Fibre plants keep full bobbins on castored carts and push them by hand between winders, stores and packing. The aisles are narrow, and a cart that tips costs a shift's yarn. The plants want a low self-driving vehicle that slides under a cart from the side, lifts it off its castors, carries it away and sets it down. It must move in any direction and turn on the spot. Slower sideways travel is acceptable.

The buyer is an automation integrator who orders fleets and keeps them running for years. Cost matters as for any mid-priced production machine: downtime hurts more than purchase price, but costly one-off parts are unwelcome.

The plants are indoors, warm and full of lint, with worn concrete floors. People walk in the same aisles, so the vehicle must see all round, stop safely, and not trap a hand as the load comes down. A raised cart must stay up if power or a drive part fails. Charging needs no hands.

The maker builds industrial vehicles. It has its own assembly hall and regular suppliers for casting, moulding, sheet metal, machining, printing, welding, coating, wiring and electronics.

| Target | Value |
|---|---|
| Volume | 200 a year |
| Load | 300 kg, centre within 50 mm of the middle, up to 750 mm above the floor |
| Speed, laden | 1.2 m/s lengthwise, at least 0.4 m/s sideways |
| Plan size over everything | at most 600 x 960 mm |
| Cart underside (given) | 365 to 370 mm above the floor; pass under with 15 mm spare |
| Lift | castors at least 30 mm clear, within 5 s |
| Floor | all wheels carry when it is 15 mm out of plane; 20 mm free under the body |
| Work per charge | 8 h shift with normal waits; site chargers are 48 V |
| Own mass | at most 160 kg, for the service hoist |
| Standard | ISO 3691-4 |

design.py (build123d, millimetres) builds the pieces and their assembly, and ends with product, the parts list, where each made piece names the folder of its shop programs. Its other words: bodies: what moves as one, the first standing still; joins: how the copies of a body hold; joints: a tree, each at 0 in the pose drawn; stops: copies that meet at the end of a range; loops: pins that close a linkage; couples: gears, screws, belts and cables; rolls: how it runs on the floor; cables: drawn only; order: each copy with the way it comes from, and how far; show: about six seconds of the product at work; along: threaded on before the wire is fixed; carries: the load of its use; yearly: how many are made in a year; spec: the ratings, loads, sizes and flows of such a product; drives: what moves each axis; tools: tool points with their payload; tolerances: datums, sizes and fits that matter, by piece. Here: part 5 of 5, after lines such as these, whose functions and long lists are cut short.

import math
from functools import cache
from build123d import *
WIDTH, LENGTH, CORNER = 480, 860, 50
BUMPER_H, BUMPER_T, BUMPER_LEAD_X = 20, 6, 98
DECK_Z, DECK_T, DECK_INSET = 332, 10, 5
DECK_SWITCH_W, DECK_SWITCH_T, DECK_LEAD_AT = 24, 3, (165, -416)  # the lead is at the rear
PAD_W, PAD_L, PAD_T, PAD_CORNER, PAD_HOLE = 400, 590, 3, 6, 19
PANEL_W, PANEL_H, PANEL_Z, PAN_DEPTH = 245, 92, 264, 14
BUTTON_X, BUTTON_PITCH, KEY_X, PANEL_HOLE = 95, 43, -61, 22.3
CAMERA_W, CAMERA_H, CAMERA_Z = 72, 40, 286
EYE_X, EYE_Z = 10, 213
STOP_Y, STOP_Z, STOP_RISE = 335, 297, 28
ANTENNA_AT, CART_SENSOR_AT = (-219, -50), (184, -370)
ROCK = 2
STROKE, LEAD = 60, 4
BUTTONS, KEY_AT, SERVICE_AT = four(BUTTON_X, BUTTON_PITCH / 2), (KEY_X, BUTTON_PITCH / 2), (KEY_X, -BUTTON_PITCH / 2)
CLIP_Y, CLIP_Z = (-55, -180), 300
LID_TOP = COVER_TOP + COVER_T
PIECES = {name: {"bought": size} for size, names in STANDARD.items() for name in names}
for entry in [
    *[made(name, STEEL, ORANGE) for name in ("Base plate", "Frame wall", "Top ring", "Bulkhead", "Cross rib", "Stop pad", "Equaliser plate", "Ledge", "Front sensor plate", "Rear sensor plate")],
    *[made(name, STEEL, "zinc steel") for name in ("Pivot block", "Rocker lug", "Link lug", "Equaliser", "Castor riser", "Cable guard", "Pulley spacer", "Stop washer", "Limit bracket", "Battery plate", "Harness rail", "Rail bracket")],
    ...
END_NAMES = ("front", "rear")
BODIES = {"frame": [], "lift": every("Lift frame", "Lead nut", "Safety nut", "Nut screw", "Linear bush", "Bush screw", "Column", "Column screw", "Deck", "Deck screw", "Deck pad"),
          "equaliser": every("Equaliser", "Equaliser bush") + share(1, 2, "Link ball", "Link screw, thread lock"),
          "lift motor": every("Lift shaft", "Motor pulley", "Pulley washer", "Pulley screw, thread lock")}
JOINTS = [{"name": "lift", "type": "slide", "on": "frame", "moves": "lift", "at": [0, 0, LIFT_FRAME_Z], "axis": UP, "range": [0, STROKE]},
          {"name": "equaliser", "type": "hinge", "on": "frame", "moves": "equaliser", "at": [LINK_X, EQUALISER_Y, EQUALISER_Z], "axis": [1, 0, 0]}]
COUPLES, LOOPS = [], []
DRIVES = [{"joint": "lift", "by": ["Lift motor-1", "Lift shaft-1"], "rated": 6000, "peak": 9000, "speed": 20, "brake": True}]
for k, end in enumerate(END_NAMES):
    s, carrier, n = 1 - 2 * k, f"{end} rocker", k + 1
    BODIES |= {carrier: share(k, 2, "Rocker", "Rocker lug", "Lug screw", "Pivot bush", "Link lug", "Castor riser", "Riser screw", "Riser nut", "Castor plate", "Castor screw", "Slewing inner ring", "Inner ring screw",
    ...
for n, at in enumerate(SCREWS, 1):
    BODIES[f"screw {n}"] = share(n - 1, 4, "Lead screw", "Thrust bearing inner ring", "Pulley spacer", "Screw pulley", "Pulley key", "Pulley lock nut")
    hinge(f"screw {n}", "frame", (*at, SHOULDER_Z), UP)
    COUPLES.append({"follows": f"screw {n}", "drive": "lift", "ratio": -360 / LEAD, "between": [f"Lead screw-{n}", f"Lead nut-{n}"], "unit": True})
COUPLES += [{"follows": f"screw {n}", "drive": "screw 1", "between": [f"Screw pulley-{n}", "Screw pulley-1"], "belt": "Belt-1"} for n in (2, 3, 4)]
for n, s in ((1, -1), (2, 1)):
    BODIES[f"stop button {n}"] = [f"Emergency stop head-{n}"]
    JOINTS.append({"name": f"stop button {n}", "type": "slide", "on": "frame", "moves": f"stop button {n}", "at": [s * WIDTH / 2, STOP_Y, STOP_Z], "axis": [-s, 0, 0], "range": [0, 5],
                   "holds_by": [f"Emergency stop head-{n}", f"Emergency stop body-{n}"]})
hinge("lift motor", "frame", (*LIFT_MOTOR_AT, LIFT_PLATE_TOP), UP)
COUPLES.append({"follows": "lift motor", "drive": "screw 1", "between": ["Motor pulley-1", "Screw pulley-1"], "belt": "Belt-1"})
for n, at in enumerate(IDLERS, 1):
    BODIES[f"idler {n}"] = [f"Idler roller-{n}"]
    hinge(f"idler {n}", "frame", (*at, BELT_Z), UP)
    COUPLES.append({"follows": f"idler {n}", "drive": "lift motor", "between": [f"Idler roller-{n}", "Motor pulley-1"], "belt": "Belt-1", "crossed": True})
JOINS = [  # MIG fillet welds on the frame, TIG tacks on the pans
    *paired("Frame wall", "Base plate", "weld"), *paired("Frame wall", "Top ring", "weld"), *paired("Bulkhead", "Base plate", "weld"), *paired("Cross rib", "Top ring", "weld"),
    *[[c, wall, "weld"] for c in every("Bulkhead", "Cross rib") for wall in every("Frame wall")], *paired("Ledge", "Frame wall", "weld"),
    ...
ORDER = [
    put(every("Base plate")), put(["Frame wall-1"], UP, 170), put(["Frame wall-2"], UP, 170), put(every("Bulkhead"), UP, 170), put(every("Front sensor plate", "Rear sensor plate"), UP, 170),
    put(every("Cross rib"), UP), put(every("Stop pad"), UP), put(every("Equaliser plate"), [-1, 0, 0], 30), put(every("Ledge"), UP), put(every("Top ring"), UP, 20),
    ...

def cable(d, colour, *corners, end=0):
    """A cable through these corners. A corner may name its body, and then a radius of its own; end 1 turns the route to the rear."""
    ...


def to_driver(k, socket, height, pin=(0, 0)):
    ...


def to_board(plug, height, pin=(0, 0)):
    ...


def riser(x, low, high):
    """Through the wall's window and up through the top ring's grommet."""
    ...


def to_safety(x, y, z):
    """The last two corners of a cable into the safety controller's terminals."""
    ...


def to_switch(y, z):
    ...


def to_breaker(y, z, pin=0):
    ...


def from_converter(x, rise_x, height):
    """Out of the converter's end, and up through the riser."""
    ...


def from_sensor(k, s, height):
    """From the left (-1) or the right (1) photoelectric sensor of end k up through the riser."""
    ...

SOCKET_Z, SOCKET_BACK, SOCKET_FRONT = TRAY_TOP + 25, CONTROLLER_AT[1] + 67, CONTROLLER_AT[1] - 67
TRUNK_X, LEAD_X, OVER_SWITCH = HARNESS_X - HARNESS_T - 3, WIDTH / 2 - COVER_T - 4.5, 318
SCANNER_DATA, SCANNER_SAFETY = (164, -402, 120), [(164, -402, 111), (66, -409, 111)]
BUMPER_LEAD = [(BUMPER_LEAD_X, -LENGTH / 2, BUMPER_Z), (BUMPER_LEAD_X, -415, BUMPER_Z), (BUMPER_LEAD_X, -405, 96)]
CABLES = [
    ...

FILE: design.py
    cable(5, "blue", (28, -394, 254), (28, -352, 254), (62, -352, SOCKET_Z), (62, SOCKET_FRONT, SOCKET_Z)),
    cable(4, "blue", (KEY_X, -390, 243), (KEY_X, -375, 243), (KEY_X + 8, -368, 266), (-20, -358, 292), (87, -348, 292), (87, -348, SOCKET_Z), (87, SOCKET_FRONT, SOCKET_Z)),
    cable(3, "grey", (KEY_X - 5, -390, PANEL_Z + SERVICE_AT[1]), (KEY_X - 5, -376, PANEL_Z + SERVICE_AT[1]), (KEY_X - 5, -376, PANEL_Z + KEY_AT[1] - 6), (KEY_X - 5, -386, PANEL_Z + KEY_AT[1] - 6)),
    cable(4, "violet", (30, -262, 262), (16, -262, 262), (16, -280, 280), *to_board("bus in", 280)),
    *[cable(3, "grey", (x, -386, PANEL_Z + z), (x, -375, PANEL_Z + z), (-54, -372, 288), *to_board("panel", 288)) for x, z in BUTTONS],
    cable(3, "grey", (KEY_X, -386, PANEL_Z + KEY_AT[1]), (KEY_X, -370, PANEL_Z + KEY_AT[1]), *to_board("panel", 286)),
    cable(3, "black", (*ANTENNA_AT, LID_TOP - 12), (*ANTENNA_AT, 303), (TRUNK_X, -72, 300), (TRUNK_X, -105, 288), (TRUNK_X, -200, 288), (-200, -200, 288), (-165, -182, 284),
          (137, -182, 280), (137, -182, SOCKET_Z), (137, SOCKET_BACK, SOCKET_Z)),
    cable(3, "black", (-ANTENNA_AT[0], -ANTENNA_AT[1], LID_TOP - 12), (-ANTENNA_AT[0], -ANTENNA_AT[1], 303), (LEAD_X, 32, CLIP_Z), (LEAD_X, -344, CLIP_Z), (137, -344, 290), (137, -344, SOCKET_Z), (137, SOCKET_FRONT, SOCKET_Z)),
    # rear
    cable(5, "blue", SCANNER_DATA, *riser(84, 120, 276), *to_switch(-345, 276), end=1),
    cable(5, "blue", (0, -384, CAMERA_Z), (0, -366, CAMERA_Z), *to_switch(-345, 290), end=1),
    *[cable(d, "yellow", *way, to_safety(way[-1][0], 0, 244)[1], end=1) for d, way in
      ((3, (*BUMPER_LEAD, *riser(60, 96, 244))), (6, (*SCANNER_SAFETY, *riser(66, 111, 244)[1:])), (4, from_sensor(1, 1, 244)), (4, from_sensor(1, -1, 244)))],
    cable(5, "yellow", *to_driver(1, "safety", 298, (-4, -3))[::-1], (-110, -338, 298), *to_safety(30, -338, 298), end=1),
    cable(4, "yellow", (WIDTH / 2 - 47, -STOP_Y, STOP_Z), *to_safety(172, -STOP_Y, STOP_Z), end=1),
    cable(4, "yellow", (47 - WIDTH / 2, -STOP_Y - 5, STOP_Z + 5), (-160, -346, 303), *to_safety(56, -346, 303), end=1),
    cable(3, "yellow", (*DECK_LEAD_AT, LID_TOP), *to_safety(*DECK_LEAD_AT, 310), end=1),
    cable(4, "violet", *to_driver(1, "link", 286, (4, 0))[::-1], (-120, -331, 286), (-60, -331, 269), *to_safety(26, -331, 269), end=1),
    cable(4, "violet", *to_board("bus out", 281)[::-1], (-40, -331, 283), *to_safety(16, -331, 283), end=1),
    cable(6, "grey", *from_converter(80, 102, 266), (80, -341, 266), (30, -341, 254), *to_breaker(-341, 254, -3), end=1),
    cable(4, "grey", *to_breaker(-331, 297)[::-1], *to_safety(14, -331, 297), end=1),
    cable(4, "grey", *to_breaker(-315, 275)[::-1], *to_board("bus in", 275), end=1),
    cable(3, "grey", *to_safety(18, -328, 304)[::-1], *to_switch(-328, 304), end=1),
    *[cable(3, "grey", (x, -410, EYE_Z), (x, -392, EYE_Z), (x, -392, 260), *to_board("panel", 260), end=1) for x in (-EYE_X, EYE_X)],
]

product = {
    "name": "Omnidirectional under-ride lifting AGV",
    "yearly": 200,
    "pieces": PIECES,
    "bodies": BODIES,
    "joins": JOINS,
    "joints": JOINTS,
    "loops": LOOPS,
    "couples": COUPLES,
    "drives": DRIVES,
    "stops": [{"joint": "lift", "at": 0, "between": ["Linear bush-1", "Buffer ring-1"]}, {"joint": "lift", "at": STROKE, "between": ["Linear bush-1", "Buffer ring-5"]},
              *[{"joint": f"{end} rocker", "at": ROCK, "between": [f"Rocker-{n}", f"Rocker buffer-{n}"]} for n, end in enumerate(END_NAMES, 1)],
              {"joint": "front rocker", "at": ROCK, "between": ["Rocker-1", "Rocker stop-1"]}, {"joint": "rear rocker", "at": -ROCK, "between": ["Rocker-2", "Rocker stop-2"]},
              {"joint": "front rocker", "at": -ROCK, "between": ["Rocker-1", "Castor stop-1"]}, {"joint": "rear rocker", "at": ROCK, "between": ["Rocker-2", "Castor stop-2"]}],
    # It also runs sideways and turns on the spot, by steering both wheels
    "rolls": {"along": [0, -1, 0], "wheels": [["front wheel", "Tread-1"], ["rear wheel", "Tread-2"], ["front castor wheel", "Castor wheel-1"], ["rear castor wheel", "Castor wheel-2"]]},
    "tools": [{"on": "Deck pad-1", "at": [0, 0, DECK_Z + DECK_T + PAD_T], "payload_kg": 300}],
    "carries": [{"on": ["Deck pad-1"], "newtons": 2950}],
    # The dowel holes are reamed through both pieces once these are screwed together; each piece's program cuts them to size by itself
    "tolerances": {"together": [["Steering gear", "Fork"]]},
    "cables": CABLES,
    "order": ORDER,
    "show": [{"move": {"front steering": 90, "rear steering": 90, "front castor": 90, "rear castor": 90}, "seconds": 1},
             {"move": {"front steering": 0, "rear steering": 0, "front castor": 0, "rear castor": 0}, "seconds": 1},
             {"move": {"lift": STROKE}, "seconds": 1.5}, {"move": {"roll": 600}, "seconds": 1.5}, {"move": {"lift": 0}, "seconds": 1.5}],
    # Watts and hours are an estimated mean over a shift with waits; steady work takes about 170 W, and the pack then lasts 7 hours
    "spec": {"size": [WIDTH + 2 * STOP_RISE, LENGTH + 2 * BUMPER_T, DECK_Z + DECK_T + PAD_T], "grams": 130000, "volts": 48, "watts": 150, "run_hours": 8},
}
